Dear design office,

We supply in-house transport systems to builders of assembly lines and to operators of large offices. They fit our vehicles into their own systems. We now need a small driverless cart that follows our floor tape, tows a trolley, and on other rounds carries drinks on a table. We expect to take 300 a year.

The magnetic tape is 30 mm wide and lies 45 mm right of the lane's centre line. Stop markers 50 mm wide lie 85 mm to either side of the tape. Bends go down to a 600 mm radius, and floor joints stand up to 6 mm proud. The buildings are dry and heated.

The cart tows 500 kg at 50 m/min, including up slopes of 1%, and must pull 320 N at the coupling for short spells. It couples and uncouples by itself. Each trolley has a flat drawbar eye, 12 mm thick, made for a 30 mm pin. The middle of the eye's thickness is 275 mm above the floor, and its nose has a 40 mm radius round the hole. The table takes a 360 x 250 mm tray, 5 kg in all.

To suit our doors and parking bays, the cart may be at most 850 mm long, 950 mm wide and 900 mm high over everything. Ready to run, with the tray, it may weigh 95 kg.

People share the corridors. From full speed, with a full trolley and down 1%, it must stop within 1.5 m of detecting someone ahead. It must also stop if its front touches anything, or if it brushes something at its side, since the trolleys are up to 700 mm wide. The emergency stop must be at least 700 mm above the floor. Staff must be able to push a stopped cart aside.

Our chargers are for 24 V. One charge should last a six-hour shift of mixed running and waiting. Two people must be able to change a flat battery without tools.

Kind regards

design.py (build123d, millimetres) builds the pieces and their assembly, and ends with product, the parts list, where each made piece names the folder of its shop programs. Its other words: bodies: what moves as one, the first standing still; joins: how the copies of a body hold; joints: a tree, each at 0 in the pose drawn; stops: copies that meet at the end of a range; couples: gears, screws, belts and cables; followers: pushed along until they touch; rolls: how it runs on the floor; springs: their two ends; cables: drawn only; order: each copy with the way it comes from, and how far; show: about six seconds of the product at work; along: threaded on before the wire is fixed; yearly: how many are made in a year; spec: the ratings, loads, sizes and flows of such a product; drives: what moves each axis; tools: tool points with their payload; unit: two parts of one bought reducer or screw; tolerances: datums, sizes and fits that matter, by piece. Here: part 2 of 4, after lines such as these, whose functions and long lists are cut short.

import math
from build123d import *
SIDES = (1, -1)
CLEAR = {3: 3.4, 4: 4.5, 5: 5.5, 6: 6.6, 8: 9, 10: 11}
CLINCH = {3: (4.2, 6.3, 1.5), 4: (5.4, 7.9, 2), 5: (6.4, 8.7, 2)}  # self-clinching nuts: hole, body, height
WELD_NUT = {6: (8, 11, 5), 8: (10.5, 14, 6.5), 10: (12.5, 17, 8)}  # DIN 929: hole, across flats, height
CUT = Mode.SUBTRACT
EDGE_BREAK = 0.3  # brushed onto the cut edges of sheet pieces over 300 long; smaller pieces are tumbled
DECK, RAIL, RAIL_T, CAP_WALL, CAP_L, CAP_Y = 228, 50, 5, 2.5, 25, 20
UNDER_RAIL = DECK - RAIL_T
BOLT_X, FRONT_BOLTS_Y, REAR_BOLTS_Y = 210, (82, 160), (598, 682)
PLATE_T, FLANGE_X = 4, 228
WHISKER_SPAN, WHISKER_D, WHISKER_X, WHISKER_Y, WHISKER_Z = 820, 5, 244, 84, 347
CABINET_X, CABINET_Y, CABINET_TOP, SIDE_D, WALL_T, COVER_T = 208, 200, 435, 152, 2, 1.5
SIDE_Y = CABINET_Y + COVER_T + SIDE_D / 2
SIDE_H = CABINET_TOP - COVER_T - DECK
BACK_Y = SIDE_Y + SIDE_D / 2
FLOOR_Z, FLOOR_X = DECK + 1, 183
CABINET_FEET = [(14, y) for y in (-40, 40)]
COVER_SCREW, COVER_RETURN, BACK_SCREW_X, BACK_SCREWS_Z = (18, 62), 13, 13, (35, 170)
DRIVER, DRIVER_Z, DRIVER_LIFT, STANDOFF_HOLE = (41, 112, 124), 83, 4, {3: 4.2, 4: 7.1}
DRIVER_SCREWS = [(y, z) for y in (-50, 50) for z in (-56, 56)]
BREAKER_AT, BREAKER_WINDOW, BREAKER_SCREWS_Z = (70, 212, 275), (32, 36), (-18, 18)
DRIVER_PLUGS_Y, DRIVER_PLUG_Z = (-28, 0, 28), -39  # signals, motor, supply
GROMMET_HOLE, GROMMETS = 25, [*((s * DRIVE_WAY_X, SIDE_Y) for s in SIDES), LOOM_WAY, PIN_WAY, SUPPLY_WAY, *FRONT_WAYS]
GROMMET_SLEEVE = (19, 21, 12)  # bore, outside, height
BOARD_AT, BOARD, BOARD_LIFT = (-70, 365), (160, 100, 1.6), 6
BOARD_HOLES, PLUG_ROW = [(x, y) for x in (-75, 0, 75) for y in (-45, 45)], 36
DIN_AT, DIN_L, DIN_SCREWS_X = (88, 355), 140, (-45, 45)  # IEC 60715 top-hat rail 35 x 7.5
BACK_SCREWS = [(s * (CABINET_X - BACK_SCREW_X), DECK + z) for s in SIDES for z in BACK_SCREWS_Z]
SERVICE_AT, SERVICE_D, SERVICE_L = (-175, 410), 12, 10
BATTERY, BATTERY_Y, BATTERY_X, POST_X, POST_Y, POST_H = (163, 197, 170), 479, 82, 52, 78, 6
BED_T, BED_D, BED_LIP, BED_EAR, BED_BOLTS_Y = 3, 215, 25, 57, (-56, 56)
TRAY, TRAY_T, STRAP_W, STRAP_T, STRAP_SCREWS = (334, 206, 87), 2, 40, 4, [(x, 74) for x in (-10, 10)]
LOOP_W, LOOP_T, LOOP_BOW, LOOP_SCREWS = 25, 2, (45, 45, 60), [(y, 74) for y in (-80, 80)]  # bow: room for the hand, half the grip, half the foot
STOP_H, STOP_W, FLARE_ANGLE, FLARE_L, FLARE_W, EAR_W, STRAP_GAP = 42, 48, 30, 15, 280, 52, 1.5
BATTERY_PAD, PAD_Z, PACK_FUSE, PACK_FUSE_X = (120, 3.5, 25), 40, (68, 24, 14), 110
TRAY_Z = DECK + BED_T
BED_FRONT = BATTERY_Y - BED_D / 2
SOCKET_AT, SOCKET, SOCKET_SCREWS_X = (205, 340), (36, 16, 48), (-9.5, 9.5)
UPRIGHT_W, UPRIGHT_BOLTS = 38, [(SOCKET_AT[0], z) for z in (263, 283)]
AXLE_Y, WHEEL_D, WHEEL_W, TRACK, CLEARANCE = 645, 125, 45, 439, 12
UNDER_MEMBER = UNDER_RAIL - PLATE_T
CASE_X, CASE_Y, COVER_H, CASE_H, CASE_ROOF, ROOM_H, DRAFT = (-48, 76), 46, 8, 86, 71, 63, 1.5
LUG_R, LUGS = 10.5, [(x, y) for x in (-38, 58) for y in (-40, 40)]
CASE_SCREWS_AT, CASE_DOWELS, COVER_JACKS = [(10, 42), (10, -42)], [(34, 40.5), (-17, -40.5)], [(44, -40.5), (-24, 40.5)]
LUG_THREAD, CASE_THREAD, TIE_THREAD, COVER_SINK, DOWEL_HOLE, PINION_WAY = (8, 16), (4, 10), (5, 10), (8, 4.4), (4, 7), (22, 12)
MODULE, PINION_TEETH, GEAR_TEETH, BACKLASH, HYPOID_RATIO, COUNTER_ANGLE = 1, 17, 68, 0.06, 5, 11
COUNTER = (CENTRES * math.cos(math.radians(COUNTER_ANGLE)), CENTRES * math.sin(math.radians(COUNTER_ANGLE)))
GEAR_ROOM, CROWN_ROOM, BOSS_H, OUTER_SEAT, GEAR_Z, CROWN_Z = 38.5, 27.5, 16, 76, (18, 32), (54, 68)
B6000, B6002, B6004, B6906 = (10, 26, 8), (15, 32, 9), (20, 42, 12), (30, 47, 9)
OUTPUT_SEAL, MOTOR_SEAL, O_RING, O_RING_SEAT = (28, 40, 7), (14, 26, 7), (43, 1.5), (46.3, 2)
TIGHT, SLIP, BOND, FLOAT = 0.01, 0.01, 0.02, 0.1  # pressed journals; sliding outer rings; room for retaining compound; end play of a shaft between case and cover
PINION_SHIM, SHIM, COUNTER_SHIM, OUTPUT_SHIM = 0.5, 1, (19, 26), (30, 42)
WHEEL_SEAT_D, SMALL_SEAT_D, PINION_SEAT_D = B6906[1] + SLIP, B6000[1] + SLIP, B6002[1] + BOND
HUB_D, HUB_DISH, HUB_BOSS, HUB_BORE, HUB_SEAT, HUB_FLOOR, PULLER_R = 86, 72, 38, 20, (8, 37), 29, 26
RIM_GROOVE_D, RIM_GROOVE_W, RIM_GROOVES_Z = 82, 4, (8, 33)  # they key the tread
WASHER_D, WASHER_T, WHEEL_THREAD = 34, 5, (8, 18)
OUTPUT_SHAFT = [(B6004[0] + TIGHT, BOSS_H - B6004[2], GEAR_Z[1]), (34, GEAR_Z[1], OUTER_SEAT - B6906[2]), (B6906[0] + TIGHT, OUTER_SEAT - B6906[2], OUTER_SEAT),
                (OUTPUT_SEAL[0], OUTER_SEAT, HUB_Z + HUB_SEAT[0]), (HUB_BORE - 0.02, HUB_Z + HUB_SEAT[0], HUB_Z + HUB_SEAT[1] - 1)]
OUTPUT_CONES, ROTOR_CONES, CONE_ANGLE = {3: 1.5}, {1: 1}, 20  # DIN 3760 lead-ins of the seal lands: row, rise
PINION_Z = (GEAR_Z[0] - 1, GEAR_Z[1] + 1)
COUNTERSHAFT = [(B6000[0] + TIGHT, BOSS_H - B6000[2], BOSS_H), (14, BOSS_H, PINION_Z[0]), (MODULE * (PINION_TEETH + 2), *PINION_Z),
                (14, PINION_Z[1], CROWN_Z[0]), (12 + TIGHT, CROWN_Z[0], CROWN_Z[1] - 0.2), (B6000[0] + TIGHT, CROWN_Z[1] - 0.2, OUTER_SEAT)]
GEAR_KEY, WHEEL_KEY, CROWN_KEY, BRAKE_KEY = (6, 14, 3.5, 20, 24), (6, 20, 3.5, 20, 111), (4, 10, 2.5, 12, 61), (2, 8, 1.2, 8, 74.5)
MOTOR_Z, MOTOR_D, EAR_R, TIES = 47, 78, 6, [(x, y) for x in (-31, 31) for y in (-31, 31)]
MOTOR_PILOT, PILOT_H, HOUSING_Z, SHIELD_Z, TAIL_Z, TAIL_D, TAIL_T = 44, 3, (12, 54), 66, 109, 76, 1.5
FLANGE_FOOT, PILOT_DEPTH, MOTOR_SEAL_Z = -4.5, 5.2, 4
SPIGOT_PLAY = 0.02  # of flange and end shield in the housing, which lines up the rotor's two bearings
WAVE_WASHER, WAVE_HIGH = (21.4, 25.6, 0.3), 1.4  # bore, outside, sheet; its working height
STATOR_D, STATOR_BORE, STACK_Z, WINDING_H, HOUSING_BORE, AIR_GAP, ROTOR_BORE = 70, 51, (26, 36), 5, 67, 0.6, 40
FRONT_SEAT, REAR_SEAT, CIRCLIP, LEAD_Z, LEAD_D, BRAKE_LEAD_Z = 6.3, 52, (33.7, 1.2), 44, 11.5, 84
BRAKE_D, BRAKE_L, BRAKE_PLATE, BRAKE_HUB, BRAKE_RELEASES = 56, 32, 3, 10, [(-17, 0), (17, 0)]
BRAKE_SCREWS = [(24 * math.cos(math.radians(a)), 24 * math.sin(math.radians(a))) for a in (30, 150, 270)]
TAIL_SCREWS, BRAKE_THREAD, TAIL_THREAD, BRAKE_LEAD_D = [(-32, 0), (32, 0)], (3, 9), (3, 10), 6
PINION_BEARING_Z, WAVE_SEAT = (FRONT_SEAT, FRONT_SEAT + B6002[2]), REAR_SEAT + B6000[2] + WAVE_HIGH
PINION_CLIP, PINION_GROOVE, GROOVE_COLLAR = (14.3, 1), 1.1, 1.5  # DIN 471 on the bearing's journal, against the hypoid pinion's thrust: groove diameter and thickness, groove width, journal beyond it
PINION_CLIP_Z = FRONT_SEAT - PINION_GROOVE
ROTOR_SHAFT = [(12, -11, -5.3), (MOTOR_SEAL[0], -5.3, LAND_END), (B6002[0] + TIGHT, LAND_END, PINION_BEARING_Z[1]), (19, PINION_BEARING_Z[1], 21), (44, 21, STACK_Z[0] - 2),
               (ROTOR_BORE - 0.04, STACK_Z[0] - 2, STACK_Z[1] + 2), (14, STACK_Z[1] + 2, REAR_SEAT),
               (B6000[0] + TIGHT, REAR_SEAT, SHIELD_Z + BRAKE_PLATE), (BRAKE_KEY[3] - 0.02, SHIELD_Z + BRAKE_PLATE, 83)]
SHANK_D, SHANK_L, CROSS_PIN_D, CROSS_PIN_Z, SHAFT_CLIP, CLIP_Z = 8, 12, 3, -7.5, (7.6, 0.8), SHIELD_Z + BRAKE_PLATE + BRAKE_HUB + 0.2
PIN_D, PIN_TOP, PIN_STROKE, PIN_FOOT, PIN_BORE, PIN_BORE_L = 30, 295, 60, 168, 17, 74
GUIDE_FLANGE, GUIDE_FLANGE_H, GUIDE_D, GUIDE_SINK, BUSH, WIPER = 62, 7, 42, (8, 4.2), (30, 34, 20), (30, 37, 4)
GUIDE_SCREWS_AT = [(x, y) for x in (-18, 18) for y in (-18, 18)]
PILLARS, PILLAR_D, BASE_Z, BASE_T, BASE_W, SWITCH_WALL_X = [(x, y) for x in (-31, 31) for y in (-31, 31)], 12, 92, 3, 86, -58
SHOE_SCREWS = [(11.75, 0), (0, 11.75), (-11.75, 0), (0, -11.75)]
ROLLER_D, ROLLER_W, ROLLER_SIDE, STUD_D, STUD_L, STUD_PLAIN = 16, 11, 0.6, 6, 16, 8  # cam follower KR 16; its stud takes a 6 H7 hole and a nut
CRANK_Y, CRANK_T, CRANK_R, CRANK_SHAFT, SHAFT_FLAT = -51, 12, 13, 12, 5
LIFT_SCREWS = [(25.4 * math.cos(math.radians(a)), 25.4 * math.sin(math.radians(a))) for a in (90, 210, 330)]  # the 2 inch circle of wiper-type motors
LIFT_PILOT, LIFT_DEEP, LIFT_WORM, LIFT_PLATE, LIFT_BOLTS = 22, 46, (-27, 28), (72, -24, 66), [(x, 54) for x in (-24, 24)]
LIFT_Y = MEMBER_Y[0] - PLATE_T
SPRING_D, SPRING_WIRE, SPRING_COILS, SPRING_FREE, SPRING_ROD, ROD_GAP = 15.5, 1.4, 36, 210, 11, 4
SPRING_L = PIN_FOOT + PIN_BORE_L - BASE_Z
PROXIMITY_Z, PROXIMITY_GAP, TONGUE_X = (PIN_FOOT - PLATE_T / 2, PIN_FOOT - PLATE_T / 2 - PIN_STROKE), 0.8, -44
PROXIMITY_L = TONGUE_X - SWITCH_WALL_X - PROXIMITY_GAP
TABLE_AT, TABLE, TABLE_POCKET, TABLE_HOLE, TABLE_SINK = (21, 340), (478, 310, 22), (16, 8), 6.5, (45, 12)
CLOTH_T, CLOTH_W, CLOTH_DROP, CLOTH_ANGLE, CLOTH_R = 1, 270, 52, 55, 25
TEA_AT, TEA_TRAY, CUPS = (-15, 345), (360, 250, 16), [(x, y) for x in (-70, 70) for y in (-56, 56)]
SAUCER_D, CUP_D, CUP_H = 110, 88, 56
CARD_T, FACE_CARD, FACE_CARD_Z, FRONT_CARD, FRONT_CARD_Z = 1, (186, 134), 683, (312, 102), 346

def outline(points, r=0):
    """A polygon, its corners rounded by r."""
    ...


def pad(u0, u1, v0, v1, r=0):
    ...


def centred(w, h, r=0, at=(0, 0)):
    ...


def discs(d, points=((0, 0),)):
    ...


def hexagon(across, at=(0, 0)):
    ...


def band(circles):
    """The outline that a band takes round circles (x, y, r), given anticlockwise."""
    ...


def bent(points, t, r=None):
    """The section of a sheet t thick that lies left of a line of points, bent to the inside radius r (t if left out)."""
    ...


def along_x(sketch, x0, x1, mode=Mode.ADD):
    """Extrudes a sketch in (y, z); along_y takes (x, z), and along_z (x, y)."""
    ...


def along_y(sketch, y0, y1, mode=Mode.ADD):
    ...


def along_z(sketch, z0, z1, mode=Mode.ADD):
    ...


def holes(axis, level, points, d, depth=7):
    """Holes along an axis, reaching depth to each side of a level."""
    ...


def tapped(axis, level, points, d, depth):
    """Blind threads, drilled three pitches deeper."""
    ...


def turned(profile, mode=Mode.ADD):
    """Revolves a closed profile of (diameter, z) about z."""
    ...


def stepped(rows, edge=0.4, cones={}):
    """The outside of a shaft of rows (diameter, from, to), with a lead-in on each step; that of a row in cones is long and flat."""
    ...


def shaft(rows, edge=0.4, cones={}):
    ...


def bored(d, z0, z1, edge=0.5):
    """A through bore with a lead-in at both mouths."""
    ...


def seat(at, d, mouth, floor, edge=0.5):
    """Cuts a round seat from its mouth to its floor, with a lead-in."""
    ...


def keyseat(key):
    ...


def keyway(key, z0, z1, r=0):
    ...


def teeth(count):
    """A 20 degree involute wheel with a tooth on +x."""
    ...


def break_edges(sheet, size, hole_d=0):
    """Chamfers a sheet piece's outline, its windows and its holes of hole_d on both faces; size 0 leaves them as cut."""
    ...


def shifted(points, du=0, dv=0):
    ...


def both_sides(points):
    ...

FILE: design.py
def make_whisker_lever():
    """The switch's shaft with its rod clamp; origin where shaft and rod cross."""
    with BuildPart() as lever:
        along_z(pad(-8, 18, -6, 6, 2), -7.8, 6)
        along_z(discs(7), -31.8, 0)
        along_x(discs(WHISKER_D), -6, 18, CUT)
        holes("z", 3, [(10, 0)], 4, 3)
    return lever.part


WHISKER_L = WHISKER_SPAN / 2 - WHISKER_X + 6


def make_whisker():
    with BuildPart() as whisker:
        along_z(discs(WHISKER_D), 0, WHISKER_L)
    return whisker.part


# Cabinet

def make_cabinet_side():
    """The same piece on both sides; origin at the middle of its outer face, on the deck."""
    half, top = SIDE_D / 2, SIDE_H - WALL_T
    with BuildPart() as side:
        along_y(bent([(-30, top), (-WALL_T, top), (-WALL_T, 0), (24, 0)], WALL_T), 5 - half, half - 5)
        along_z(bent([(-22, -half), (0, -half), (0, half), (-22, half)], WALL_T), 5, SIDE_H - 5)
        holes("z", 0, CABINET_FEET, CLEAR[5], WALL_T)
        holes("z", SIDE_H, [(-COVER_SCREW[0], y) for y in (-COVER_SCREW[1], 0, COVER_SCREW[1])], CLINCH[5][0], WALL_T)
        holes("x", 0, shifted(DRIVER_SCREWS, 0, DRIVER_Z), STANDOFF_HOLE[4])
        for k in SIDES:
            holes("y", k * half, [(-BACK_SCREW_X, z) for z in BACK_SCREWS_Z], CLINCH[5][0], WALL_T)
    return side.part


def make_cabinet_back(edge=EDGE_BREAK):
    """Back wall and floor in one, with a tongue for the breaker."""
    rear, (x, y, z) = BACK_Y + WALL_T, BREAKER_AT
    with BuildPart() as back:
        along_x(bent([(y + 5, FLOOR_Z), (rear, FLOOR_Z), (rear, FLOOR_Z + 20)], WALL_T), -FLOOR_X, FLOOR_X)
        along_y(pad(1 - CABINET_X, CABINET_X - 1, FLOOR_Z + 7, CABINET_TOP - 4, 3), BACK_Y, rear)
        along_x(bent([(y - WALL_T, z + 28), (y - WALL_T, FLOOR_Z), (y + 10, FLOOR_Z)], WALL_T), x - 20, x + 20)
        along_y(centred(12, 20, 1, (x, z)), y - WALL_T, y, CUT)
        holes("y", y, [(x, z + k) for k in BREAKER_SCREWS_Z], CLEAR[3])
        holes("z", FLOOR_Z, GROMMETS, GROMMET_HOLE)
        holes("y", rear, BACK_SCREWS, CLEAR[5])
        holes("y", rear, shifted(BOARD_HOLES, *BOARD_AT), STANDOFF_HOLE[3])
        holes("y", rear, [(DIN_AT[0] + k, DIN_AT[1]) for k in DIN_SCREWS_X], CLINCH[4][0])
        holes("y", rear, [SERVICE_AT], SERVICE_D + 0.3)
        break_edges(back, edge)
    return back.part


COVER_SCREWS = both_sides([(CABINET_X - COVER_SCREW[0], SIDE_Y - COVER_SCREW[1])])
TABLE_SCREWS = both_sides([(CABINET_X - COVER_SCREW[0], SIDE_Y)])


def make_cabinet_cover(edge=EDGE_BREAK):
    rear, outer, lap = BACK_Y + WALL_T + COVER_T + 0.5, CABINET_X + COVER_T + 0.5, CABINET_Y + COVER_RETURN
    with BuildPart() as cover:
        along_x(bent([(rear, CABINET_TOP - 15), (rear, CABINET_TOP), (CABINET_Y, CABINET_TOP), (CABINET_Y, FLOOR_Z)], COVER_T), WALL_T - CABINET_X, CABINET_X - WALL_T)
        along_z(bent([(-outer, lap), (-outer, CABINET_Y), (outer, CABINET_Y), (outer, lap)], COVER_T), FLOOR_Z + 6, CABINET_TOP - 5)
        holes("z", CABINET_TOP, COVER_SCREWS + TABLE_SCREWS, CLEAR[5])
        along_y(centred(*BREAKER_WINDOW, 2, BREAKER_AT[::2]), CABINET_Y, CABINET_Y + COVER_T, CUT)
        break_edges(cover, edge)
    return cover.part


def make_driver():
    """Origin at the middle of its base plate, which stands off the wall; the fins shed its 3 W."""
    deep, w, h = DRIVER
    with BuildPart() as driver:
        along_x(centred(w, h, 3), -3, 0)
        along_x(centred(w - 26, h - 16, 2, (0, 8)), -deep + 8, -3)
        for y in range(-36, 37, 12):  # fins
            along_x(centred(3, h - 36, at=(y, 12)), -deep, -deep + 8)
        for y in DRIVER_PLUGS_Y:
            along_x(centred(22, 10, at=(y, DRIVER_PLUG_Z)), -deep, -deep + 8)
        holes("x", 0, DRIVER_SCREWS, CLEAR[4])
    return driver.part


def make_breaker():
    with BuildPart() as breaker:
        along_y(centred(19, 50, 2), 0, 42)
        along_x(outline([(0, -5), (0, 5), (-9, 8), (-10, 4)]), -4, 4)
        holes("y", 0, [(0, z) for z in BREAKER_SCREWS_Z], 3, 6)
    return breaker.part


def make_controller_board():
    with BuildPart() as board:
        along_z(centred(*BOARD[:2]), 0, BOARD[2])
        holes("z", 0, BOARD_HOLES, 3.2)
    return board.part


def make_din_rail():  # IEC 60715 TH 35-7.5
    with BuildPart() as rail:
        along_x(bent([(-17.5, 6.5), (-13.5, 6.5), (-13.5, 0), (13.5, 0), (13.5, 6.5), (17.5, 6.5)], 1, 0.8), -DIN_L / 2, DIN_L / 2)
        holes("z", 0, [(x, 0) for x in DIN_SCREWS_X], CLEAR[4])
    return rail.part


def make_rail_device(size, ways):
    """Switchgear whose foot clips round the TH 35 rail, with screw terminals above and below."""
    w, h, deep = size
    with BuildPart() as device:
        along_z(centred(w, h), 3, deep - 12)
        along_z(centred(w, h - 24), deep - 12, deep)
        along_x(centred(35, 1, at=(0, 7)), -w, w, CUT)
        along_x(centred(31, 6, at=(0, 4)), -w, w, CUT)
        holes("z", deep - 12, [((k + 0.5) * w / ways - w / 2, side * (h / 2 - 6)) for k in range(ways) for side in SIDES], 4.5, 5)
    return device.part


def make_grommet(hole, bore, wall, lip=1):
    rim = hole + 2 * lip
    with BuildPart() as grommet:
        turned([(bore, -lip), (rim - lip, -lip), (rim, 0), (hole, 0), (hole, wall), (rim, wall), (rim - lip, wall + lip), (bore, wall + lip)])
    return grommet.part


def make_sleeve_grommet():
    """A tie draws its thin sleeve shut on the cables and takes their pull; drawn open"""
    with BuildPart() as grommet:
        add(make_grommet(GROMMET_HOLE + 0.4, GROMMET_SLEEVE[0], WALL_T, 2))
        along_z(discs(GROMMET_SLEEVE[1]) - discs(GROMMET_SLEEVE[0]), WALL_T, GROMMET_SLEEVE[2])
    return grommet.part


def make_sleeve_tie():
    d = GROMMET_SLEEVE[1]
    with BuildPart() as tie:
        along_z(discs(d + 2.4) - discs(d), -2.4, 2.4)
        along_z(centred(7, 5, 1, (0, -d / 2 - 3)), -3, 3)
    return tie.part


def make_battery_socket():
    w, d, h = SOCKET
    with BuildPart() as socket:
        along_z(pad(-w / 2, w / 2, 0, d, 2), -h / 2, h / 2)
        along_z(pad(2 - w / 2, w / 2 - 2, 2, d - 2, 1), h / 2 - 15, h / 2, CUT)
        along_z(pad(-2, 2, 2, 5), h / 2 - 15, h / 2)  # key against a reversed plug
        holes("y", 0, [(x, 0) for x in SOCKET_SCREWS_X], CLEAR[3], d)
    return socket.part


def make_service_socket():
    with BuildPart() as socket:
        turned([(0, -SERVICE_L), (SERVICE_D, -SERVICE_L), (SERVICE_D, 0), (16, 0), (16, 2), (SERVICE_D, 2), (SERVICE_D, 8), (9.6, 8), (9.6, 1), (0, 1)])
        with PolarLocations(2.5, 3):
            Cylinder(0.5, 12)
        along_z(pad(-0.8, 0.8, 4, 5), 1, 8)  # key
    return socket.part


def make_battery_plug():
    w, d, h = SOCKET
    with BuildPart() as plug:
        along_z(pad(-w / 2, w / 2, 0, d, 2), h / 2, h / 2 + 33)
        along_z(pad(2 - w / 2, w / 2 - 2, 1.98, d - 1.98, 1), h / 2 - 14, h / 2)
        along_z(pad(-2.2, 2.2, 1, 5.2), h / 2 - 14, h / 2, CUT)
        for z in (12, 18, 24):  # grip
            along_x(centred(2, 2, at=(d, h / 2 + z)), -w, w, CUT)
    return plug.part


# Batteries: origin under the middle of the pack

FLARE = (FLARE_L * math.sin(math.radians(FLARE_ANGLE)), FLARE_L * math.cos(math.radians(FLARE_ANGLE)))  # leads the tray in from 7 aside


def make_battery_bed(edge=EDGE_BREAK):
    half, knee = BED_D / 2, BED_LIP + BED_T
    with BuildPart() as bed:
        along_x(bent([(-half, BED_LIP), (-half, 0), (half, 0), (half, BED_LIP)], BED_T), -FLANGE_X, FLANGE_X)
        for side in SIDES:
            flare = [(side * half, BED_LIP), (side * half, knee), (side * (half + FLARE[0]), knee + FLARE[1])]
            along_x(bent(flare[::side], BED_T), -FLARE_W / 2, FLARE_W / 2)
            x0, x1 = sorted((side * (FLANGE_X - EAR_W), side * FLANGE_X))
            along_y(pad(x0, x1, 10, BED_EAR, 12), half - BED_T, half)
            along_z(centred(120, 140, 15, (side * BATTERY_X, 0)), 0, BED_T, CUT)
        holes("y", half, both_sides([(FLANGE_X - x, BED_EAR - 16) for x in (14, EAR_W - 14)]), CLEAR[8])
        x, z = UPRIGHT_BOLTS[-1]
        along_y(pad(x - UPRIGHT_W / 2, x + UPRIGHT_W / 2, 10, z - DECK + 9, 5), -half, BED_T - half)  # ear for the socket's post
        holes("y", -half, shifted(UPRIGHT_BOLTS, 0, -DECK), CLINCH[5][0])
        holes("z", 0, both_sides([(BOLT_X, y) for y in BED_BOLTS_Y]), CLEAR[8])
        break_edges(bed, edge, CLEAR[8])
    return bed.part


def make_socket_post():
    """Holds the socket at the cart's side, where a hand reaches the pack's plug under the table and moves it to the charger; origin as the frame's."""
    (x, z), front, outer = SOCKET_AT, BED_FRONT - BED_T, FLANGE_X + BED_T
    with BuildPart() as post:
        along_z(bent([(x - UPRIGHT_W / 2, front), (outer, front), (outer, BED_FRONT + SOCKET[1])], BED_T), DECK + BED_LIP + 1, z + SOCKET[2] / 2)
        holes("y", front, UPRIGHT_BOLTS, CLEAR[5])
        holes("y", front, [(x + k, z) for k in SOCKET_SCREWS_X], 3)
    return post.part


def make_tray_stop():
    x = TRAY[0] / 2 + 1
    with BuildPart() as stop:
        along_z(pad(x + 8, FLANGE_X - 4, -74, 74, 6), 0, BED_T)
        along_y(bent([(x + FLARE[0], STOP_H), (x, STOP_H - FLARE[1]), (x, 0), (x + 20, 0)], BED_T), -STOP_W / 2, STOP_W / 2)
        holes("z", 0, [(BOLT_X, y) for y in BED_BOLTS_Y], CLEAR[8])
    return stop.part


def make_battery_tray(edge=EDGE_BREAK):
    w, d, h = TRAY
    with BuildPart() as tray:
        along_x(bent([(-d / 2, h), (-d / 2, 0), (d / 2, 0), (d / 2, h)], TRAY_T), 5 - w / 2, w / 2 - 5)
        along_y(bent([(-w / 2, h), (-w / 2, 0), (w / 2, 0), (w / 2, h)], TRAY_T), 5 - d / 2, d / 2 - 5)
        for side in SIDES:  # the walls close the corners above the bends
            along_y(pad(-w / 2, w / 2, 7, h), *sorted((side * d / 2, side * (d / 2 - TRAY_T))))
            along_x(centred(d - 2 * TRAY_T - 0.8, h - 7, at=(0, (h + 7) / 2)), *sorted((side * w / 2, side * (w / 2 - TRAY_T))))
            holes("y", side * d / 2, STRAP_SCREWS, CLINCH[5][0])
            holes("x", side * w / 2, LOOP_SCREWS, CLINCH[5][0])
        break_edges(tray, edge)
    return tray.part


def make_battery_handle():
    """With the table off, a hoist lifts the 31 kg pack straight out by it, over its centre of gravity; bed and stops stay bolted."""
    half, top, low = TRAY[1] / 2 + STRAP_T, CABINET_TOP - STRAP_GAP - TRAY_Z, STRAP_SCREWS[0][1] - 10
    with BuildPart() as handle:
        along_x(bent([(half, low), (half, top), (-half, top), (-half, low)], STRAP_T), -STRAP_W / 2, STRAP_W / 2)
        for side in SIDES:
            holes("y", side * half, STRAP_SCREWS, CLEAR[5])
    return handle.part


def make_tray_loop():
    """Webbing with steel-capped ends, one for each of the two people who lift the pack; origin on the tray's end wall, at its foot."""
    (deep, grip, foot), (y, z) = LOOP_BOW, LOOP_SCREWS[-1]
    end = y + 11
    with BuildPart() as loop:
        along_z(bent([(0, end), (0, foot), (deep, grip), (deep, -grip), (0, -foot), (0, -end)], LOOP_T, 10), z - LOOP_W / 2, z + LOOP_W / 2)
        for side in SIDES:  # caps
            along_x(centred(22, LOOP_W, at=(side * y, z)), 0, STRAP_T)
        holes("x", 0, LOOP_SCREWS, CLEAR[5])
    return loop.part


BATTERY_POSTS = [(-POST_X, -POST_Y), (-POST_X, POST_Y)]


def make_battery():
    w, d, h = BATTERY
    with BuildPart() as battery:
        along_z(centred(w - 2, d - 2, 5), 0, h - 22)
        fillet(battery.edges().group_by(Axis.Z)[0], 3)
        along_z(centred(w, d, 6), h - 22, h)
        chamfer(battery.edges().group_by(Axis.Z)[-1], 1.5)
        along_z(centred(56, d - 36, 4, (28, 0)), h, h + 3)  # strip over the valves
        for side in SIDES:  # grips
            along_y(centred(60, 10, 2, (0, h - 13)), *sorted((side * (d / 2 - 8), side * d / 2)), CUT)
        along_z(discs(18, BATTERY_POSTS), h, h + POST_H)
        holes("z", h + POST_H, BATTERY_POSTS, 6, 14)
    return battery.part


def make_cable_lug():
    with BuildPart() as lug:
        along_z(band([(0, 0, 6.5), (10, 0, 4)]), 0, 2)
        along_x(discs(8, [(0, 4)]), 10, 24)
        holes("z", 0, [(0, 0)], 6.4)
    return lug.part


def make_terminal_boot():
    """Grips the post and hoods the lug."""
    with BuildPart() as boot:
        along_z(band([(0, 0, 10.5), (24, 0, 6)]), -4, 11)
        fillet(boot.edges().group_by(Axis.Z)[-1], 2)
        along_z(band([(0, 0, 8.8), (24, 0, 4.5)]), -4, 9.5, CUT)
        along_x(band([(0, -4, 2.6), (0, 4, 2.6)]), 24, 31, CUT)
    return boot.part


def make_battery_pad():
    """5 mm of foam, drawn as squeezed between tray and battery."""
    with BuildPart() as foam:
        Box(*BATTERY_PAD)
    return foam.part


def make_pack_fuse():
    """Hangs in the plus lead; origin on the lead's axis."""
    w, d, h = PACK_FUSE
    with BuildPart() as holder:
        along_z(centred(w, d, 5), -h / 2, h / 2)
        along_z(centred(w - 16, d - 4, 3), h / 2, h / 2 + 5)  # lid
    return holder.part


# Gearbox and wheel

def case_outline(inset=0):
    """The gearbox seen along the axle, drawn in by inset for draft; the motor's face is cut square."""
    with BuildSketch() as sketch:
        add(pad(CASE_X[0] + inset + 2, CASE_X[1] + 10, inset - CASE_Y, CASE_Y - inset))
        with Locations(*LUGS):
            Circle(LUG_R - inset)
        with Locations(*CASE_SCREWS_AT):
            Circle(7.5 - inset)
        fillet([v for v in sketch.vertices() if v.X < CASE_X[1] and (abs(abs(v.Y) - CASE_Y + inset) < 0.01 or abs(v.X - CASE_X[0] - inset - 2) < 0.01)], 6 + inset)
    return sketch.sketch


def gear_room(inset=0):
    return band([(0, 0, GEAR_ROOM - inset), (COUNTER[0], -COUNTER[1], CROWN_ROOM - inset), (*COUNTER, CROWN_ROOM - inset)])


def case_hollow(side, inset):
    """Beside the boss of the two outer bearings, between the lugs."""
    left, right = LUGS[0][0] + 13 - inset, LUGS[-1][0] - 16 + inset
    with BuildSketch() as sketch:
        add(pad(left, right, *sorted((0, side * 60))))
        add(band([(0, 0, 31 - inset), (*COUNTER, 20 - inset)]), mode=CUT)
        fillet([v for v in sketch.vertices() if abs(v.Y) < 59 and not left + 0.01 < v.X < right - 0.01], 4)
    return sketch.sketch


def drafted(section, z0, z1, base=COVER_H, round_end=None):
    """Lofts a section that draws in with the draft, counted from the level base; round_end 0 or -1 rounds the lower or upper edges."""
    with BuildPart() as solid:
        loft([Pos(0, 0, z) * section((z - base) * math.tan(math.radians(DRAFT))) for z in (z0, z1)], ruled=True)
        if round_end is not None:
            fillet(solid.edges().group_by(Axis.Z)[round_end], 2.5)
    return solid.part


def gear_case_blank(stock=0):
    """The casting, with stock on the three faces that are milled."""
    with BuildPart() as blank:
        add(drafted(case_outline, COVER_H - stock, CASE_H + stock))
        for side in SIDES:
            add(drafted(lambda inset: case_hollow(side, inset), CASE_ROOF, CASE_H + 5, CASE_ROOF, 0), mode=CUT)
        along_y(outline([(CASE_X[1] + stock * 1.8, COVER_H - stock), (100, COVER_H - stock), (100, CASE_H + stock), (CASE_X[1] + stock * 0.9, CASE_H + stock)]), -60, 60, CUT)
        add(drafted(gear_room, COVER_H - stock, ROOM_H, round_end=-1), mode=CUT)
    return blank.part


CASE_TIES = [(y, MOTOR_Z + z) for y, z in TIES]

def make_gear_case():
    with BuildPart() as case:
        add(gear_case_blank())
        seat((0, 0), WHEEL_SEAT_D, ROOM_H, OUTER_SEAT)
        seat((0, 0), OUTPUT_SEAL[1], CASE_H, OUTER_SEAT)
        seat(COUNTER, SMALL_SEAT_D, ROOM_H, OUTER_SEAT + SHIM)
        for level in (COVER_H, CASE_H):  # it can be mounted by either side
            tapped("z", level, LUGS, *LUG_THREAD)
        tapped("z", COVER_H, CASE_SCREWS_AT, *CASE_THREAD)
        holes("z", COVER_H, CASE_DOWELS, *DOWEL_HOLE)
        holes("z", COVER_H, CASE_DOWELS, DOWEL_HOLE[0] - 0.2, DOWEL_HOLE[1] + 2)
        for d, depth in (O_RING_SEAT, (MOTOR_PILOT, PILOT_DEPTH), PINION_WAY):  # the O-ring seals on the pilot, whatever the shim
            holes("x", CASE_X[1], [(0, MOTOR_Z)], d, depth)
        with Locations(Plane((CASE_X[1] - 0.25, 0, MOTOR_Z), z_dir=(1, 0, 0))):
            Cone(O_RING_SEAT[0] / 2, O_RING_SEAT[0] / 2 + 0.5, 0.5, mode=CUT)
        tapped("x", CASE_X[1], CASE_TIES, *TIE_THREAD)
    return case.part


def cover_outline():
    with BuildSketch() as sketch:
        add(case_outline())
        add(pad(CASE_X[1], 100, -60, 60), mode=CUT)
        fillet(sketch.vertices().group_by(Axis.X)[-1], 1.5)
    return sketch.sketch


def cover_boss():
    return band([(0, 0, B6004[1] / 2 + 5), (*COUNTER, B6000[1] / 2 + 5)])


COVER_SEATS = [(at, bearing[1] + SLIP, BOSS_H - bearing[2] - FLOAT - SHIM) for at, bearing in (((0, 0), B6004), (COUNTER, B6000))]  # place, diameter, floor


def make_gear_cover():
    """Closes the case on liquid gasket. 150 g of fluid NLGI 00 grease, filled through the motor's port, stand over the axle: the hypoid pair dips on either side of the cart."""
    with BuildPart() as cover:
        along_z(cover_outline(), 0, COVER_H)
        along_z(cover_boss(), COVER_H, BOSS_H)
        for at, d, floor in COVER_SEATS:
            seat(at, d, BOSS_H, floor)
        holes("z", 0, LUGS, CLEAR[8], COVER_H)
        holes("z", 0, CASE_SCREWS_AT, CLEAR[4], COVER_H)
        holes("z", 0, CASE_SCREWS_AT, *COVER_SINK)
        holes("z", 0, CASE_DOWELS, DOWEL_HOLE[0], COVER_H)
        holes("z", 0, COVER_JACKS, CASE_THREAD[0], COVER_H)  # its own two screws jack it off the gasket here
    return cover.part


def make_output_shaft():
    with BuildPart() as part:
        shaft(OUTPUT_SHAFT, 0.5, OUTPUT_CONES)
        keyseat(GEAR_KEY)
        keyseat(WHEEL_KEY)
        tapped("z", OUTPUT_SHAFT[-1][2], [(0, 0)], *WHEEL_THREAD)
    return part.part


GEAR_OUTSIDE = [(25, BOSS_H), (25, GEAR_Z[0]), (MODULE * (GEAR_TEETH + 2), GEAR_Z[0]), (MODULE * (GEAR_TEETH + 2), GEAR_Z[1])]
GEAR_BORE = bored(GEAR_KEY[3], BOSS_H, GEAR_Z[1])
GEAR_HUB_R, GEAR_KEYWAY_R = 0.8, 0.5  # against cracks in the quench


def make_output_gear():
    with BuildPart() as gear:
        along_z(teeth(GEAR_TEETH), *GEAR_Z)
        along_z(discs(GEAR_OUTSIDE[0][0]), BOSS_H, GEAR_Z[0])
        fillet([e for e in gear.edges() if e.is_closed and abs(e.center().Z - GEAR_Z[0]) < 0.01], GEAR_HUB_R)
        turned([(0, BOSS_H), *GEAR_BORE, (0, GEAR_Z[1])], CUT)
        keyway(GEAR_KEY, BOSS_H, GEAR_Z[1], GEAR_KEYWAY_R)
    return gear.part


def make_countershaft():
    with BuildPart() as part:
        shaft(COUNTERSHAFT, 0.3)
        along_z(discs(30) - teeth(PINION_TEETH), *PINION_Z, CUT)
        keyseat(CROWN_KEY)
    return part.part


def make_crown_wheel():
    """Lapped with its pinion and sold as a pair; drawn to its pitch cone."""
    low, high = CROWN_Z
    with BuildPart() as crown:
        turned([*reversed(bored(CROWN_KEY[3], low, high, 0.3)), (26, low), (28, MOTOR_Z + 5), (48, MOTOR_Z + 6.5), (48, 58), (42, 61), (20, 61), (20, high - 1), (15, high - 1), (15, high)])
        keyway(CROWN_KEY, low - 3, high)
    return crown.part


def make_hypoid_pinion():
    nose = ROTOR_SHAFT[0][1]
    with BuildPart() as pinion:
        turned([(0, nose - 11), (9, nose - 11), (11.8, nose), (SHANK_D + 0.02, nose), (SHANK_D + 0.02, nose + SHANK_L - 1), (SHANK_D - 1, nose + SHANK_L), (0, nose + SHANK_L)])
        holes("x", 0, [(0, CROSS_PIN_Z)], CROSS_PIN_D, 10)
    return pinion.part


HUB_OUTSIDE = stepped([(HUB_D, 0, WHEEL_W)], 0.5)
HUB_INSIDE = [(HUB_DISH + 2, 0), (HUB_DISH, 1), (HUB_DISH, HUB_SEAT[0]), *bored(HUB_BORE, *HUB_SEAT), (HUB_DISH, HUB_SEAT[1]), (HUB_DISH, WHEEL_W - 1), (HUB_DISH + 2, WHEEL_W)]
PULLER_HOLES = [(0, side * PULLER_R) for side in SIDES]


def make_wheel_hub():
    with BuildPart() as hub:
        turned(HUB_OUTSIDE + HUB_INSIDE[::-1])
        for z in RIM_GROOVES_Z:
            along_z(discs(HUB_D) - discs(RIM_GROOVE_D), z, z + RIM_GROOVE_W, CUT)
        along_z(discs(HUB_DISH - 1) - discs(HUB_BOSS), HUB_FLOOR, HUB_SEAT[1], CUT)
        holes("z", HUB_FLOOR, PULLER_HOLES, 6, WHEEL_W)
        keyway(WHEEL_KEY, *HUB_SEAT)
    return hub.part


def make_tyre():
    """Cured on a bonding agent into the rim's knurl and grooves. The hub stands out on both sides, where the mould shuts on it."""
    with BuildPart() as tyre:
        with Locations((0, 0, WHEEL_W / 2)):
            Cylinder(WHEEL_D / 2, WHEEL_W - 2)
        fillet(tyre.edges().filter_by(GeomType.CIRCLE), 5)
        holes("z", 0, [(0, 0)], HUB_D, WHEEL_W)
        for z in RIM_GROOVES_Z:
            along_z(discs(HUB_D + 1) - discs(RIM_GROOVE_D), z, z + RIM_GROOVE_W)
    return tyre.part


def make_wheel_washer():
    with BuildPart() as washer:
        along_z(discs(WASHER_D), 0, WASHER_T)
        holes("z", 0, [(0, 0)], 8.4)
    return washer.part


# Motor and brake

def motor_outline():
    with BuildSketch() as sketch:
        Circle(MOTOR_D / 2)
        for angle in (45, 135):
            SlotCenterToCenter(2 * math.hypot(*TIES[0]), 2 * EAR_R, rotation=angle)
        fillet([v for v in sketch.vertices() if abs(math.hypot(v.X, v.Y) - MOTOR_D / 2) < 0.01 and min(abs(v.X), abs(v.Y)) > 1], 6.5)
    return sketch.sketch


BLANK_D = 2 * (math.ceil(math.hypot(*TIES[0])) + EAR_R) + 1
CLIP_SEAT = PINION_BEARING_Z[1]
FLANGE_TOP = CLIP_SEAT + 4
FLANGE_OUTSIDE = stepped([(MOTOR_PILOT - 0.03, FLANGE_FOOT, PINION_SHIM), (BLANK_D, PINION_SHIM, HOUSING_Z[0]), (HOUSING_BORE - SPIGOT_PLAY, HOUSING_Z[0], FLANGE_TOP)])
FLANGE_INSIDE = [(MOTOR_SEAL[1] + 1, FLANGE_FOOT), (MOTOR_SEAL[1], FLANGE_FOOT + 0.5), (MOTOR_SEAL[1], FRONT_SEAT), (PINION_SEAT_D, FRONT_SEAT), (PINION_SEAT_D, FLANGE_TOP - 0.5), (PINION_SEAT_D + 1, FLANGE_TOP)]
SHIELD_OUTSIDE = stepped([(STATOR_D - SPIGOT_PLAY, HOUSING_Z[1] - PILOT_H, HOUSING_Z[1]), (BLANK_D, HOUSING_Z[1], SHIELD_Z), (TAIL_D - 2 * TAIL_T - 0.5, SHIELD_Z, SHIELD_Z + 2)])
SHIELD_INSIDE = [(B6000[1] + 1, HOUSING_Z[1] - PILOT_H), (SMALL_SEAT_D, HOUSING_Z[1] - PILOT_H + 0.5), (SMALL_SEAT_D, WAVE_SEAT), (20, WAVE_SEAT),
                 (20, SHIELD_Z), (BRAKE_D + 0.2, SHIELD_Z), (BRAKE_D + 0.2, SHIELD_Z + 1.5), (BRAKE_D + 1.2, SHIELD_Z + 2)]
HOUSING_INSIDE = [(HOUSING_BORE + 1, HOUSING_Z[0]), (HOUSING_BORE, HOUSING_Z[0] + 0.5), (HOUSING_BORE, STACK_Z[0]), (STATOR_D, STACK_Z[0]), (STATOR_D, HOUSING_Z[1] - 0.5), (STATOR_D + 1, HOUSING_Z[1])]


def make_motor_flange():
    with BuildPart() as flange:
        turned(FLANGE_OUTSIDE + FLANGE_INSIDE[::-1])
        along_z(motor_outline(), FLANGE_FOOT, FLANGE_TOP, Mode.INTERSECT)
        along_z(discs(CIRCLIP[0]), CLIP_SEAT, CLIP_SEAT + CIRCLIP[1] + 0.1, CUT)  # DIN 472 groove
        holes("z", 0, TIES, CLEAR[5], HOUSING_Z[0])
    return flange.part


def make_pinion_shim():
    """Sets the pinion's depth from outside: the four tie screws free it, and no bearing is touched."""
    with BuildPart() as shim:
        along_z(motor_outline(), 0, PINION_SHIM)
        holes("z", 0, [(0, 0)], MOTOR_PILOT + 0.2)
        holes("z", 0, TIES, CLEAR[5])
    return shim.part


def make_motor_housing():
    with BuildPart() as housing:
        along_z(motor_outline(), *HOUSING_Z)
        turned([(0, HOUSING_Z[0]), *HOUSING_INSIDE, (0, HOUSING_Z[1])], CUT)
        holes("z", 0, TIES, CLEAR[5], HOUSING_Z[1])
        holes("y", MOTOR_D / 2, [(0, LEAD_Z)], LEAD_D)
    return housing.part


def make_end_shield():
    with BuildPart() as shield:
        turned(SHIELD_OUTSIDE + SHIELD_INSIDE[::-1])
        along_z(motor_outline(), 0, TAIL_Z, Mode.INTERSECT)
        holes("z", 0, TIES, CLEAR[5], SHIELD_Z)
        tapped("z", SHIELD_Z, BRAKE_SCREWS, *BRAKE_THREAD)
        tapped("z", SHIELD_Z + 2, TAIL_SCREWS, *TAIL_THREAD)
    return shield.part


def make_rotor_shaft():
    nose = ROTOR_SHAFT[0][1]
    with BuildPart() as part:
        shaft(ROTOR_SHAFT, 0.3, ROTOR_CONES)
        holes("z", nose, [(0, 0)], SHANK_D, SHANK_L + 1)
        holes("z", nose, [(0, 0)], SHANK_D - 0.2, SHANK_L + 3)
        holes("x", 0, [(0, CROSS_PIN_Z)], CROSS_PIN_D, 10)
        along_z(discs(10) - discs(SHAFT_CLIP[0]), CLIP_Z, CLIP_Z + SHAFT_CLIP[1] + 0.1, CUT)  # DIN 471 groove
        along_z(discs(B6002[1]) - discs(PINION_CLIP[0]), PINION_CLIP_Z, FRONT_SEAT, CUT)  # DIN 471 groove
        keyseat(BRAKE_KEY)
    return part.part


def make_stator():
    with BuildPart() as stator:
        along_z(discs(STATOR_D - 0.04) - discs(STATOR_BORE), *STACK_Z)
        with Locations((0, 0, sum(STACK_Z) / 2)):
            with PolarLocations(STATOR_BORE / 2, 18):  # slot mouths
                Box(2.4, 1.2, STACK_Z[1] - STACK_Z[0], mode=CUT)
    return stator.part


def make_windings():
    with BuildPart() as windings:
        for z, way in zip(STACK_Z, (-1, 1)):
            end = z + way * WINDING_H
            turned([(54, z), (66, z), (66, end - way * 1.5), (63, end), (57, end), (54, end - way * 1.5)])
            with Locations((0, 0, end)):
                with PolarLocations(30, 18):  # between the coils
                    Box(8, 1, 1.5 * WINDING_H, mode=CUT)
    return windings.part


def make_hall_board():
    top = STACK_Z[1] + WINDING_H
    with BuildPart() as board:
        along_z(discs(64) - discs(STATOR_BORE + 0.8), top, top + 1.2)
        with Locations((0, 0, top - 2)):
            with PolarLocations(STATOR_BORE / 2 + 0.7, 3, 78, 36):  # three sensors, 120 electrical degrees apart
                Box(1, 2.8, 5)
    return board.part


def make_rotor():
    r = STATOR_BORE / 2 - AIR_GAP
    with BuildPart() as rotor:
        turned([(2 * r, STACK_Z[0] - 2), (2 * r, STACK_Z[1] + 2), *reversed(bored(ROTOR_BORE, STACK_Z[0] - 2, STACK_Z[1] + 2, 0.4))])
        with Locations((0, 0, sum(STACK_Z) / 2)):
            with PolarLocations(r, 20):  # between the magnets
                Box(5, 0.5, 20, mode=CUT)
    return rotor.part


def make_brake():
    """Friction flange, armature and coil body on three sleeves; origin at its mounting face. With no battery, two M3 screws through the body draw the armature back."""
    with BuildPart() as brake:
        along_z(discs(BRAKE_D), 0, BRAKE_PLATE)
        along_z(discs(5.5, BRAKE_SCREWS), 0, BRAKE_L)
        shaft([(BRAKE_D - 1, BRAKE_PLATE + 5.2, BRAKE_PLATE + 8), (BRAKE_D, BRAKE_PLATE + 8, BRAKE_L)])
        holes("z", 0, [(0, 0)], 15, BRAKE_L)
        holes("z", 0, BRAKE_SCREWS, 3.2, BRAKE_L)
        holes("z", BRAKE_L, BRAKE_RELEASES, CLEAR[3], BRAKE_L - BRAKE_PLATE - 8)
        holes("z", BRAKE_L, BRAKE_RELEASES, 3, BRAKE_L - BRAKE_PLATE - 5)
    return brake.part


def make_brake_disc():
    with BuildPart() as disc:
        along_z(discs(40), BRAKE_PLATE + 0.15, BRAKE_PLATE + 5.05)
        along_z(discs(14), BRAKE_PLATE, BRAKE_PLATE + BRAKE_HUB)
        seat((0, 0), BRAKE_KEY[3], BRAKE_PLATE, BRAKE_L, 0.3)
        keyway(BRAKE_KEY, 0, BRAKE_L)
    return disc.part


TAIL_R = 2.3


def make_brake_cover():
    """Origin at the middle of its closed end, inside; z runs toward the rim."""
    r, deep = TAIL_D / 2, TAIL_Z - SHIELD_Z - TAIL_T
    with BuildPart() as cover:
        revolve(Plane.XZ * bent([(0, -TAIL_T), (r, -TAIL_T), (r, deep)], TAIL_T, TAIL_R), Axis.Z)
        holes("z", 0, TAIL_SCREWS, CLEAR[3])
        holes("y", -r, [(0, TAIL_Z - TAIL_T - BRAKE_LEAD_Z)], BRAKE_LEAD_D)
    return cover.part


# Tow pin

PIN_OUTSIDE = [(PIN_D - 1.05, PIN_FOOT), (PIN_D - 0.05, PIN_FOOT + 0.5), (PIN_D - 0.05, PIN_TOP - 3), (PIN_D - 6.05, PIN_TOP)]
GUIDE_TOP = UNDER_RAIL + GUIDE_FLANGE_H
GUIDE_OUTSIDE = stepped([(GUIDE_D, PIN_FOOT, UNDER_RAIL), (GUIDE_FLANGE, UNDER_RAIL, GUIDE_TOP)], 0.5)
WIPER_Z = GUIDE_TOP - WIPER[2]
GUIDE_INSIDE = [*bored(BUSH[1], PIN_FOOT, WIPER_Z), (WIPER[1], WIPER_Z), *bored(WIPER[1], WIPER_Z, GUIDE_TOP)[2:]]
PILLAR_L, SPRING_ROD_L, PILLAR_THREAD, SHOE_THREAD = UNDER_MEMBER - BASE_Z, SPRING_L - PIN_STROKE - ROD_GAP, (6, 12), (3, 7)


def make_tow_pin():
    with BuildPart() as pin:
        turned([(0, PIN_FOOT), *PIN_OUTSIDE, (0, PIN_TOP)])
        holes("z", PIN_FOOT, [(0, 0)], PIN_BORE, PIN_BORE_L)
        tapped("z", PIN_FOOT, SHOE_SCREWS, *SHOE_THREAD)
    return pin.part


def make_pin_guide():
    with BuildPart() as guide:
        turned(GUIDE_OUTSIDE + GUIDE_INSIDE[::-1])
        holes("z", GUIDE_TOP, GUIDE_SCREWS_AT, CLEAR[4], GUIDE_FLANGE_H)
        holes("z", GUIDE_TOP, GUIDE_SCREWS_AT, *GUIDE_SINK)
    return guide.part


def make_pin_wiper():
    bore, d, h = WIPER
    with BuildPart() as wiper:
        turned([(d - 1, 0), (d, 0.5), (d, h), (bore + 3.5, h), (bore + 2.5, h - 0.6), (bore + 1, h), (bore - 0.1, h), (bore - 0.1, h - 0.6), (bore + 3, 1.5), (bore + 3, 0)])
    return wiper.part


def make_pin_shoe():
    """The roller runs on its wide end, a pillar in a radial slot keeps it from turning, and the switches see its tongue."""
    end, wide = CRANK_Y + 2, BASE_W / 2
    with BuildPart() as shoe:
        tongue = [(-21, 10), (TONGUE_X, 10), (TONGUE_X, -10), (-21, -10)]
        along_z(outline([(wide, end), (wide, -19), (21, -19), (21, 18), (-21, 18), *tongue, (-21, -19), (-wide, -19), (-wide, end)], 3), -PLATE_T, 0)
        holes("z", 0, [(0, 0)], PIN_BORE - 0.5)
        holes("z", 0, SHOE_SCREWS, CLEAR[3])
        along_z(band([(x + k, y - k, PILLAR_D / 2 + 0.4) for x, y in PILLARS[2:3] for k in (-0.8, 0.8)]), -PLATE_T, 0, CUT)
        holes("z", 0, PILLARS[:1], PILLAR_D + 3)
    return shoe.part


def make_pin_base():
    """Seats the spring, and carries the two switches on a narrow wall."""
    under = BASE_Z - BASE_T
    with BuildPart() as base:
        along_z(centred(BASE_W, BASE_W, 6), under, BASE_Z)
        along_y(bent([(SWITCH_WALL_X, PIN_FOOT + 10), (SWITCH_WALL_X, under), (0, under)], BASE_T), -15, 15)
        holes("z", BASE_Z, [*PILLARS, (0, 0)], CLEAR[6])
        holes("x", SWITCH_WALL_X, [(0, z) for z in PROXIMITY_Z], 8)
    return base.part


def make_pin_motor_plate():
    """Hangs on the cross member's front lip; origin on the motor's shaft."""
    w, low, high = LIFT_PLATE
    with BuildPart() as plate:
        along_y(pad(-w / 2, w / 2, low, high, 6), 0, PLATE_T)
        holes("y", 0, LIFT_SCREWS + LIFT_BOLTS, CLEAR[6])
        holes("y", 0, [(0, 0)], LIFT_PILOT + 0.3)
    return plate.part


def make_pillar():
    with BuildPart() as pillar:
        shaft([(PILLAR_D, 0, PILLAR_L)], 0.5)
        for z in (0, PILLAR_L):
            tapped("z", z, [(0, 0)], *PILLAR_THREAD)
    return pillar.part


def make_spring_rod():
    with BuildPart() as rod:
        shaft([(SPRING_ROD, 0, SPRING_ROD_L)], 0.5)
        tapped("z", 0, [(0, 0)], *PILLAR_THREAD)
    return rod.part


def make_pin_spring():
    with BuildPart() as spring:
        along_z(discs(SPRING_D) - discs(SPRING_D - 2 * SPRING_WIRE), 0, SPRING_L)
    return spring.part


def crank_outline():
    return band([(0, 0, CRANK_R), (PIN_STROKE / 2, 0, 8)])


def make_crank():
    with BuildPart() as crank:
        along_z(crank_outline(), 0, CRANK_T)
        holes("z", 0, [(0, 0)], CRANK_SHAFT, CRANK_T)
        holes("z", 0, [(PIN_STROKE / 2, 0)], STUD_D, CRANK_T)
        holes("y", -CRANK_R, [(0, CRANK_T / 2)], 6, CRANK_R - CRANK_SHAFT / 2 + 1)
    return crank.part


def make_crank_roller():
    """Origin on the shoulder that seats on the crank. It clears the pillars by 1.8, and its stud the motor's screws by 2.7."""
    top = ROLLER_W + 2 * ROLLER_SIDE
    with BuildPart() as roller:
        shank(STUD_D, STUD_L)
        along_z(discs(12), 0, top)
        shaft([(ROLLER_D, ROLLER_SIDE, top - ROLLER_SIDE)], 0.3)
        along_z(hexagon(3), top - 3, top, CUT)
    return roller.part


def make_lift_motor():
    """Wiper-type worm gearbox with its motor; origin on the shaft at the mounting face, which looks along +y."""
    with BuildPart() as motor:
        along_y(discs(14, LIFT_SCREWS), -10, 0)
        along_y(discs(LIFT_PILOT), -10, PLATE_T + 1)
        along_y(discs(72), 4 - LIFT_DEEP, -8)
        along_y(discs(60), -LIFT_DEEP, 4 - LIFT_DEEP)  # cover over the park switch
        for d, x0, x1 in ((28, -30, 42), (52, 42, 127), (20, 127, 132)):  # worm, can, end bearing
            along_x(discs(d, [LIFT_WORM]), x0, x1)
        holes("y", 0, [(0, 0)], CRANK_SHAFT + 0.1, 30)
        holes("y", 0, LIFT_SCREWS, 6, 10)
    return motor.part


def make_lift_shaft():
    end = AXLE_Y + CRANK_Y - LIFT_Y - 0.5
    with BuildPart() as part:
        along_y(discs(CRANK_SHAFT - 0.02), -29.9, end)
        chamfer(part.edges().group_by(Axis.Y)[-1], 0.4)
        along_y(pad(-CRANK_SHAFT, -SHAFT_FLAT, -CRANK_SHAFT, CRANK_SHAFT), end - 15, end, CUT)
    return part.part


def make_proximity_switch():
    """M8 x 1 barrel with its lock nut, by which the gap to the shoe is set; origin at the nut's face."""
    with BuildPart() as switch:
        along_z(discs(8), -PROXIMITY_L, 18)
        along_z(hexagon(13), 0, 4)
    return switch.part


# Tea service

def table_outline():
    return centred(*TABLE[:2], 8)


def make_table_board():
    """Two thumb screws in finger pockets under the cloth hold it down, so that it comes off the battery without a tool; two pockets clear the cover's bolts."""
    with BuildPart() as board:
        along_z(table_outline(), 0, TABLE[2])
        holes("z", 0, shifted(COVER_SCREWS, -TABLE_AT[0], -TABLE_AT[1]), *TABLE_POCKET)
        screws = shifted(TABLE_SCREWS, -TABLE_AT[0], -TABLE_AT[1])
        holes("z", TABLE[2], screws, TABLE_HOLE, TABLE[2])
        holes("z", TABLE[2], screws, *TABLE_SINK)
    return board.part


def make_cloth():
    a = math.radians(CLOTH_ANGLE)
    edge = TABLE[0] / 2 + CLOTH_R * math.tan(a / 2)
    end = (edge + CLOTH_DROP * math.cos(a), -CLOTH_DROP * math.sin(a))
    with BuildPart() as cloth:
        along_y(bent([(-end[0], end[1]), (-edge, 0), (edge, 0), end], CLOTH_T, CLOTH_R), -CLOTH_W / 2, CLOTH_W / 2)
    return cloth.part


def make_card(size):
    with BuildPart() as card:
        along_y(centred(*size), -CARD_T, 0)
    return card.part


def make_tea_tray():
    w, d, h = TEA_TRAY
    with BuildPart() as tray:
        along_z(centred(w, d, 40), 0, h)
        fillet(tray.edges().group_by(Axis.Z)[0], 11)
        along_z(centred(w - 8, d - 8, 36), 4, h, CUT)
        fillet([e for e in tray.edges() if abs(e.center().Z - 4) < 0.01], 8)
    return tray.part


def make_saucer():
    with BuildPart() as saucer:
        with BuildSketch(Plane.XZ):
            with BuildLine():
                Polyline((24, 8), (0, 8), (0, 0), (28, 0), (28, 4))
                RadiusArc((28, 4), (SAUCER_D / 2, 14), -90)
                Line((SAUCER_D / 2, 14), (SAUCER_D / 2 - 1, 16))
                RadiusArc((SAUCER_D / 2 - 1, 16), (24, 8), 90)
            make_face()
        revolve(axis=Axis.Z)
    return saucer.part


def make_cup():
    r = CUP_D / 2
    with BuildPart() as cup:
        with BuildSketch(Plane.XZ):
            with BuildLine():
                Polyline((0, 8), (0, 3), (17, 3), (17, 0), (21, 0), (21, 5))
                ThreePointArc((21, 5), (r - 7, 24), (r, CUP_H))
                ThreePointArc((r, CUP_H), (r - 1.5, CUP_H + 1.5), (r - 3, CUP_H))
                ThreePointArc((r - 3, CUP_H), (r - 10, 25), (18, 8))
                Line((18, 8), (0, 8))
            make_face()
        revolve(axis=Axis.Z)
    return cup.part


# Standard parts

def shank(d, length):
    turned([(0, 0), (d, 0), (d, 0.12 * d - length), (0.76 * d, -length), (0, -length)])


def make_flange_bolt(d, length):  # DIN 6921
    across, h, flange = {5: (8, 5.4, 11.8), 6: (10, 6.6, 14.2), 8: (13, 8.1, 18), 10: (15, 9.2, 22.3)}[d]
    with BuildPart() as bolt:
        along_z(hexagon(across), 0, h)
        turned([(0, 0), (flange, 0), (flange, h - 0.3 * (flange - across)), (across, h), (0, h)], Mode.INTERSECT)
        turned([(0, 0), (flange, 0), (flange, 0.15 * d), (across, 0.3 * d), (0, 0.3 * d)])
        shank(d, length)
    return bolt.part


def make_cap_screw(d, length):  # ISO 4762
    head, key = {3: (5.5, 2.5), 4: (7, 3), 5: (8.5, 4)}[d]
    with BuildPart() as screw:
        turned([(0, 0), (head, 0), (head, 0.9 * d), (head - 0.2 * d, d), (0, d)])
        along_z(hexagon(key), 0.45 * d, d, CUT)
        shank(d, length)
    return screw.part


def make_button_screw(d, length):  # ISO 7380
    head, key, h = {3: 5.7, 4: 7.6, 5: 9.5, 6: 10.5, 8: 14}[d], {3: 2, 4: 2.5, 5: 3, 6: 4, 8: 5}[d], 0.55 * d
    with BuildPart() as screw:
        turned([(0, 0), (head, 0), (head, 0.15 * h), (0.88 * head, 0.5 * h), (0.52 * head, h), (0, h)])
        along_z(hexagon(key), 0.35 * h, h, CUT)
        shank(d, length)
    return screw.part


def make_set_screw(d, length):  # ISO 4026
    with BuildPart() as screw:
        shank(d, length)
        along_z(hexagon(d / 2), -d / 2, 0, CUT)
    return screw.part


def make_thumb_screw():  # DIN 464 M5 x 16
    with BuildPart() as screw:
        along_z(discs(10), 0, 7.5)
        shaft([(20, 7.5, 11.5)], 0.5)
        with Locations((0, 0, 9.5)), PolarLocations(10, 57):  # knurl
            Box(0.6, 0.6, 4, rotation=(0, 0, 45), mode=CUT)
        shank(5, 16)
    return screw.part


def make_clinch_nut(d):
    hole, body, h = CLINCH[d]
    with BuildPart() as nut:
        turned([(d, -0.9), (hole, -0.9), (hole, 0), (body, 0), (body, h), (d, h)])
    return nut.part


def make_lock_nut():  # ISO 7040 M8
    with BuildPart() as nut:
        along_z(hexagon(13), 0, 6.8)
        turned([(0, 6.8), (12.2, 6.8), (12.2, 8.3), (10.4, 9.2), (0, 9.2)])
        holes("z", 0, [(0, 0)], 8, 10)
    return nut.part


def make_weld_nut(d):  # DIN 929
    hole, across, h = WELD_NUT[d]
    with BuildPart() as nut:
        along_z(hexagon(across), 0, h)
        along_z(discs(hole - 0.2), -0.1 * d, 0)
        holes("z", 0, [(0, 0)], d, h)
    return nut.part


def make_sleeve(bore, d, length, edge=0.3):
    """Bushes, standoffs, spring pins and dowels."""
    with BuildPart() as sleeve:
        turned([(bore, 0), *stepped([(d, 0, length)], edge), (bore, length)])
    return sleeve.part


def make_shim(size):  # DIN 988
    with BuildPart() as shim:
        along_z(discs(size[1] - 0.1) - discs(size[0]), 0, SHIM)
    return shim.part


def make_wave_washer():
    """3.2 high when free, it presses with 40 N; drawn 0.2 into the bearing."""
    bore, d, t = WAVE_WASHER
    rise, turns = (WAVE_HIGH + 0.2 - t) / 2, [math.radians(a) for a in range(0, 360, 10)]
    rims = [Edge.make_spline([(r * math.cos(a), r * math.sin(a), rise * (1 + math.cos(3 * a))) for a in turns], periodic=True) for r in (bore / 2, d / 2)]
    with BuildPart() as washer:
        extrude(Face.make_surface_from_curves(*rims), amount=t, dir=(0, 0, 1))
    return washer.part


def raceway(bearing, play=0):
    """Where a bearing's rings part: the balls and shields go with the outer ring, and run in the inner ring's groove"""
    bore, d, w = bearing
    land = bore + 0.32 * (d - bore) + play
    floor = land - 0.1 * (d - bore)
    return [(land, 0), (land, 0.3 * w), (floor, 0.4 * w), (floor, 0.6 * w), (land, 0.7 * w), (land, w)]


def make_inner_ring(bearing):
    with BuildPart() as ring:
        turned([*raceway(bearing), *reversed(bored(bearing[0], 0, bearing[2], 0.3))])
    return ring.part


def make_outer_ring(bearing):
    with BuildPart() as ring:
        turned([*stepped([(bearing[1], 0, bearing[2])], 0.3), *reversed(raceway(bearing, 0.1))])
    return ring.part


def make_seal(size):
    """The air side lies on z = 0."""
    bore, d, w = size
    with BuildPart() as seal:
        turned([(bore + 3, 0), (d, 0), (d, w - 0.6), (d - 1, w), (d - 3, w), (d - 3, 1.5), (bore + 4, 1.5), (bore + 4, w - 1.5), (bore + 1.5, w - 1.5), (bore, w - 2.5), (bore, w - 3)])
    return seal.part


def make_o_ring():
    """Stretched over the motor's pilot."""
    with BuildPart() as ring:
        Torus((MOTOR_PILOT + O_RING_SEAT[0]) / 4, O_RING[1] / 2)
    return ring.part


def make_key(key):
    """Lies as in its shaft's seat."""
    width, length, depth, d, z = key
    with BuildPart() as part:
        along_x(band([(0, z - (length - width) / 2, width / 2), (0, z + (length - width) / 2, width / 2)]), d / 2 - depth, d / 2 - depth + width)
    return part.part


def make_bore_circlip():  # DIN 472
    with BuildPart() as clip:
        along_z(discs(CIRCLIP[0]) - discs(CIRCLIP[0] - 6.4), 0, CIRCLIP[1])
        along_z(discs(5, [(13.4, -5), (13.4, 5)]), 0, CIRCLIP[1])
        along_z(pad(0, 20, -2.6, 2.6), 0, CIRCLIP[1], CUT)
        holes("z", 0, [(13.4, -5), (13.4, 5)], 2.5)
    return clip.part

def make_shaft_circlip():  # DIN 471
    with BuildPart() as clip:
        along_z(discs(SHAFT_CLIP[0] + 3), 0, SHAFT_CLIP[1])
        along_z(discs(2.8, [(5.2, -1.9), (5.2, 1.9)]), 0, SHAFT_CLIP[1])
        holes("z", 0, [(0, 0)], SHAFT_CLIP[0])
        along_z(pad(0, 8, -0.4, 0.4), 0, SHAFT_CLIP[1], CUT)
        holes("z", 0, [(5.2, -1.9), (5.2, 1.9)], 1.2)
    return clip.part


def make_pinion_circlip():  # DIN 471
    d, t = PINION_CLIP
    with BuildPart() as clip:
        along_z(discs(d + 3.6, [(-0.4, 0)]), 0, t)
        along_z(pad(0, d, -5, 5) & discs(d + 7.2), 0, t)  # lugs
        holes("z", 0, [(0, 0)], d)
        along_z(centred(d, 3.3, at=(d / 2, 0)), 0, t, CUT)
        holes("z", 0, [(8.4, -3.4), (8.4, 3.4)], 1.7)
    return clip.part


# Places

UP, DOWN, AHEAD, BEHIND = (0, 0, 1), (0, 0, -1), (0, -1, 0), (0, 1, 0)
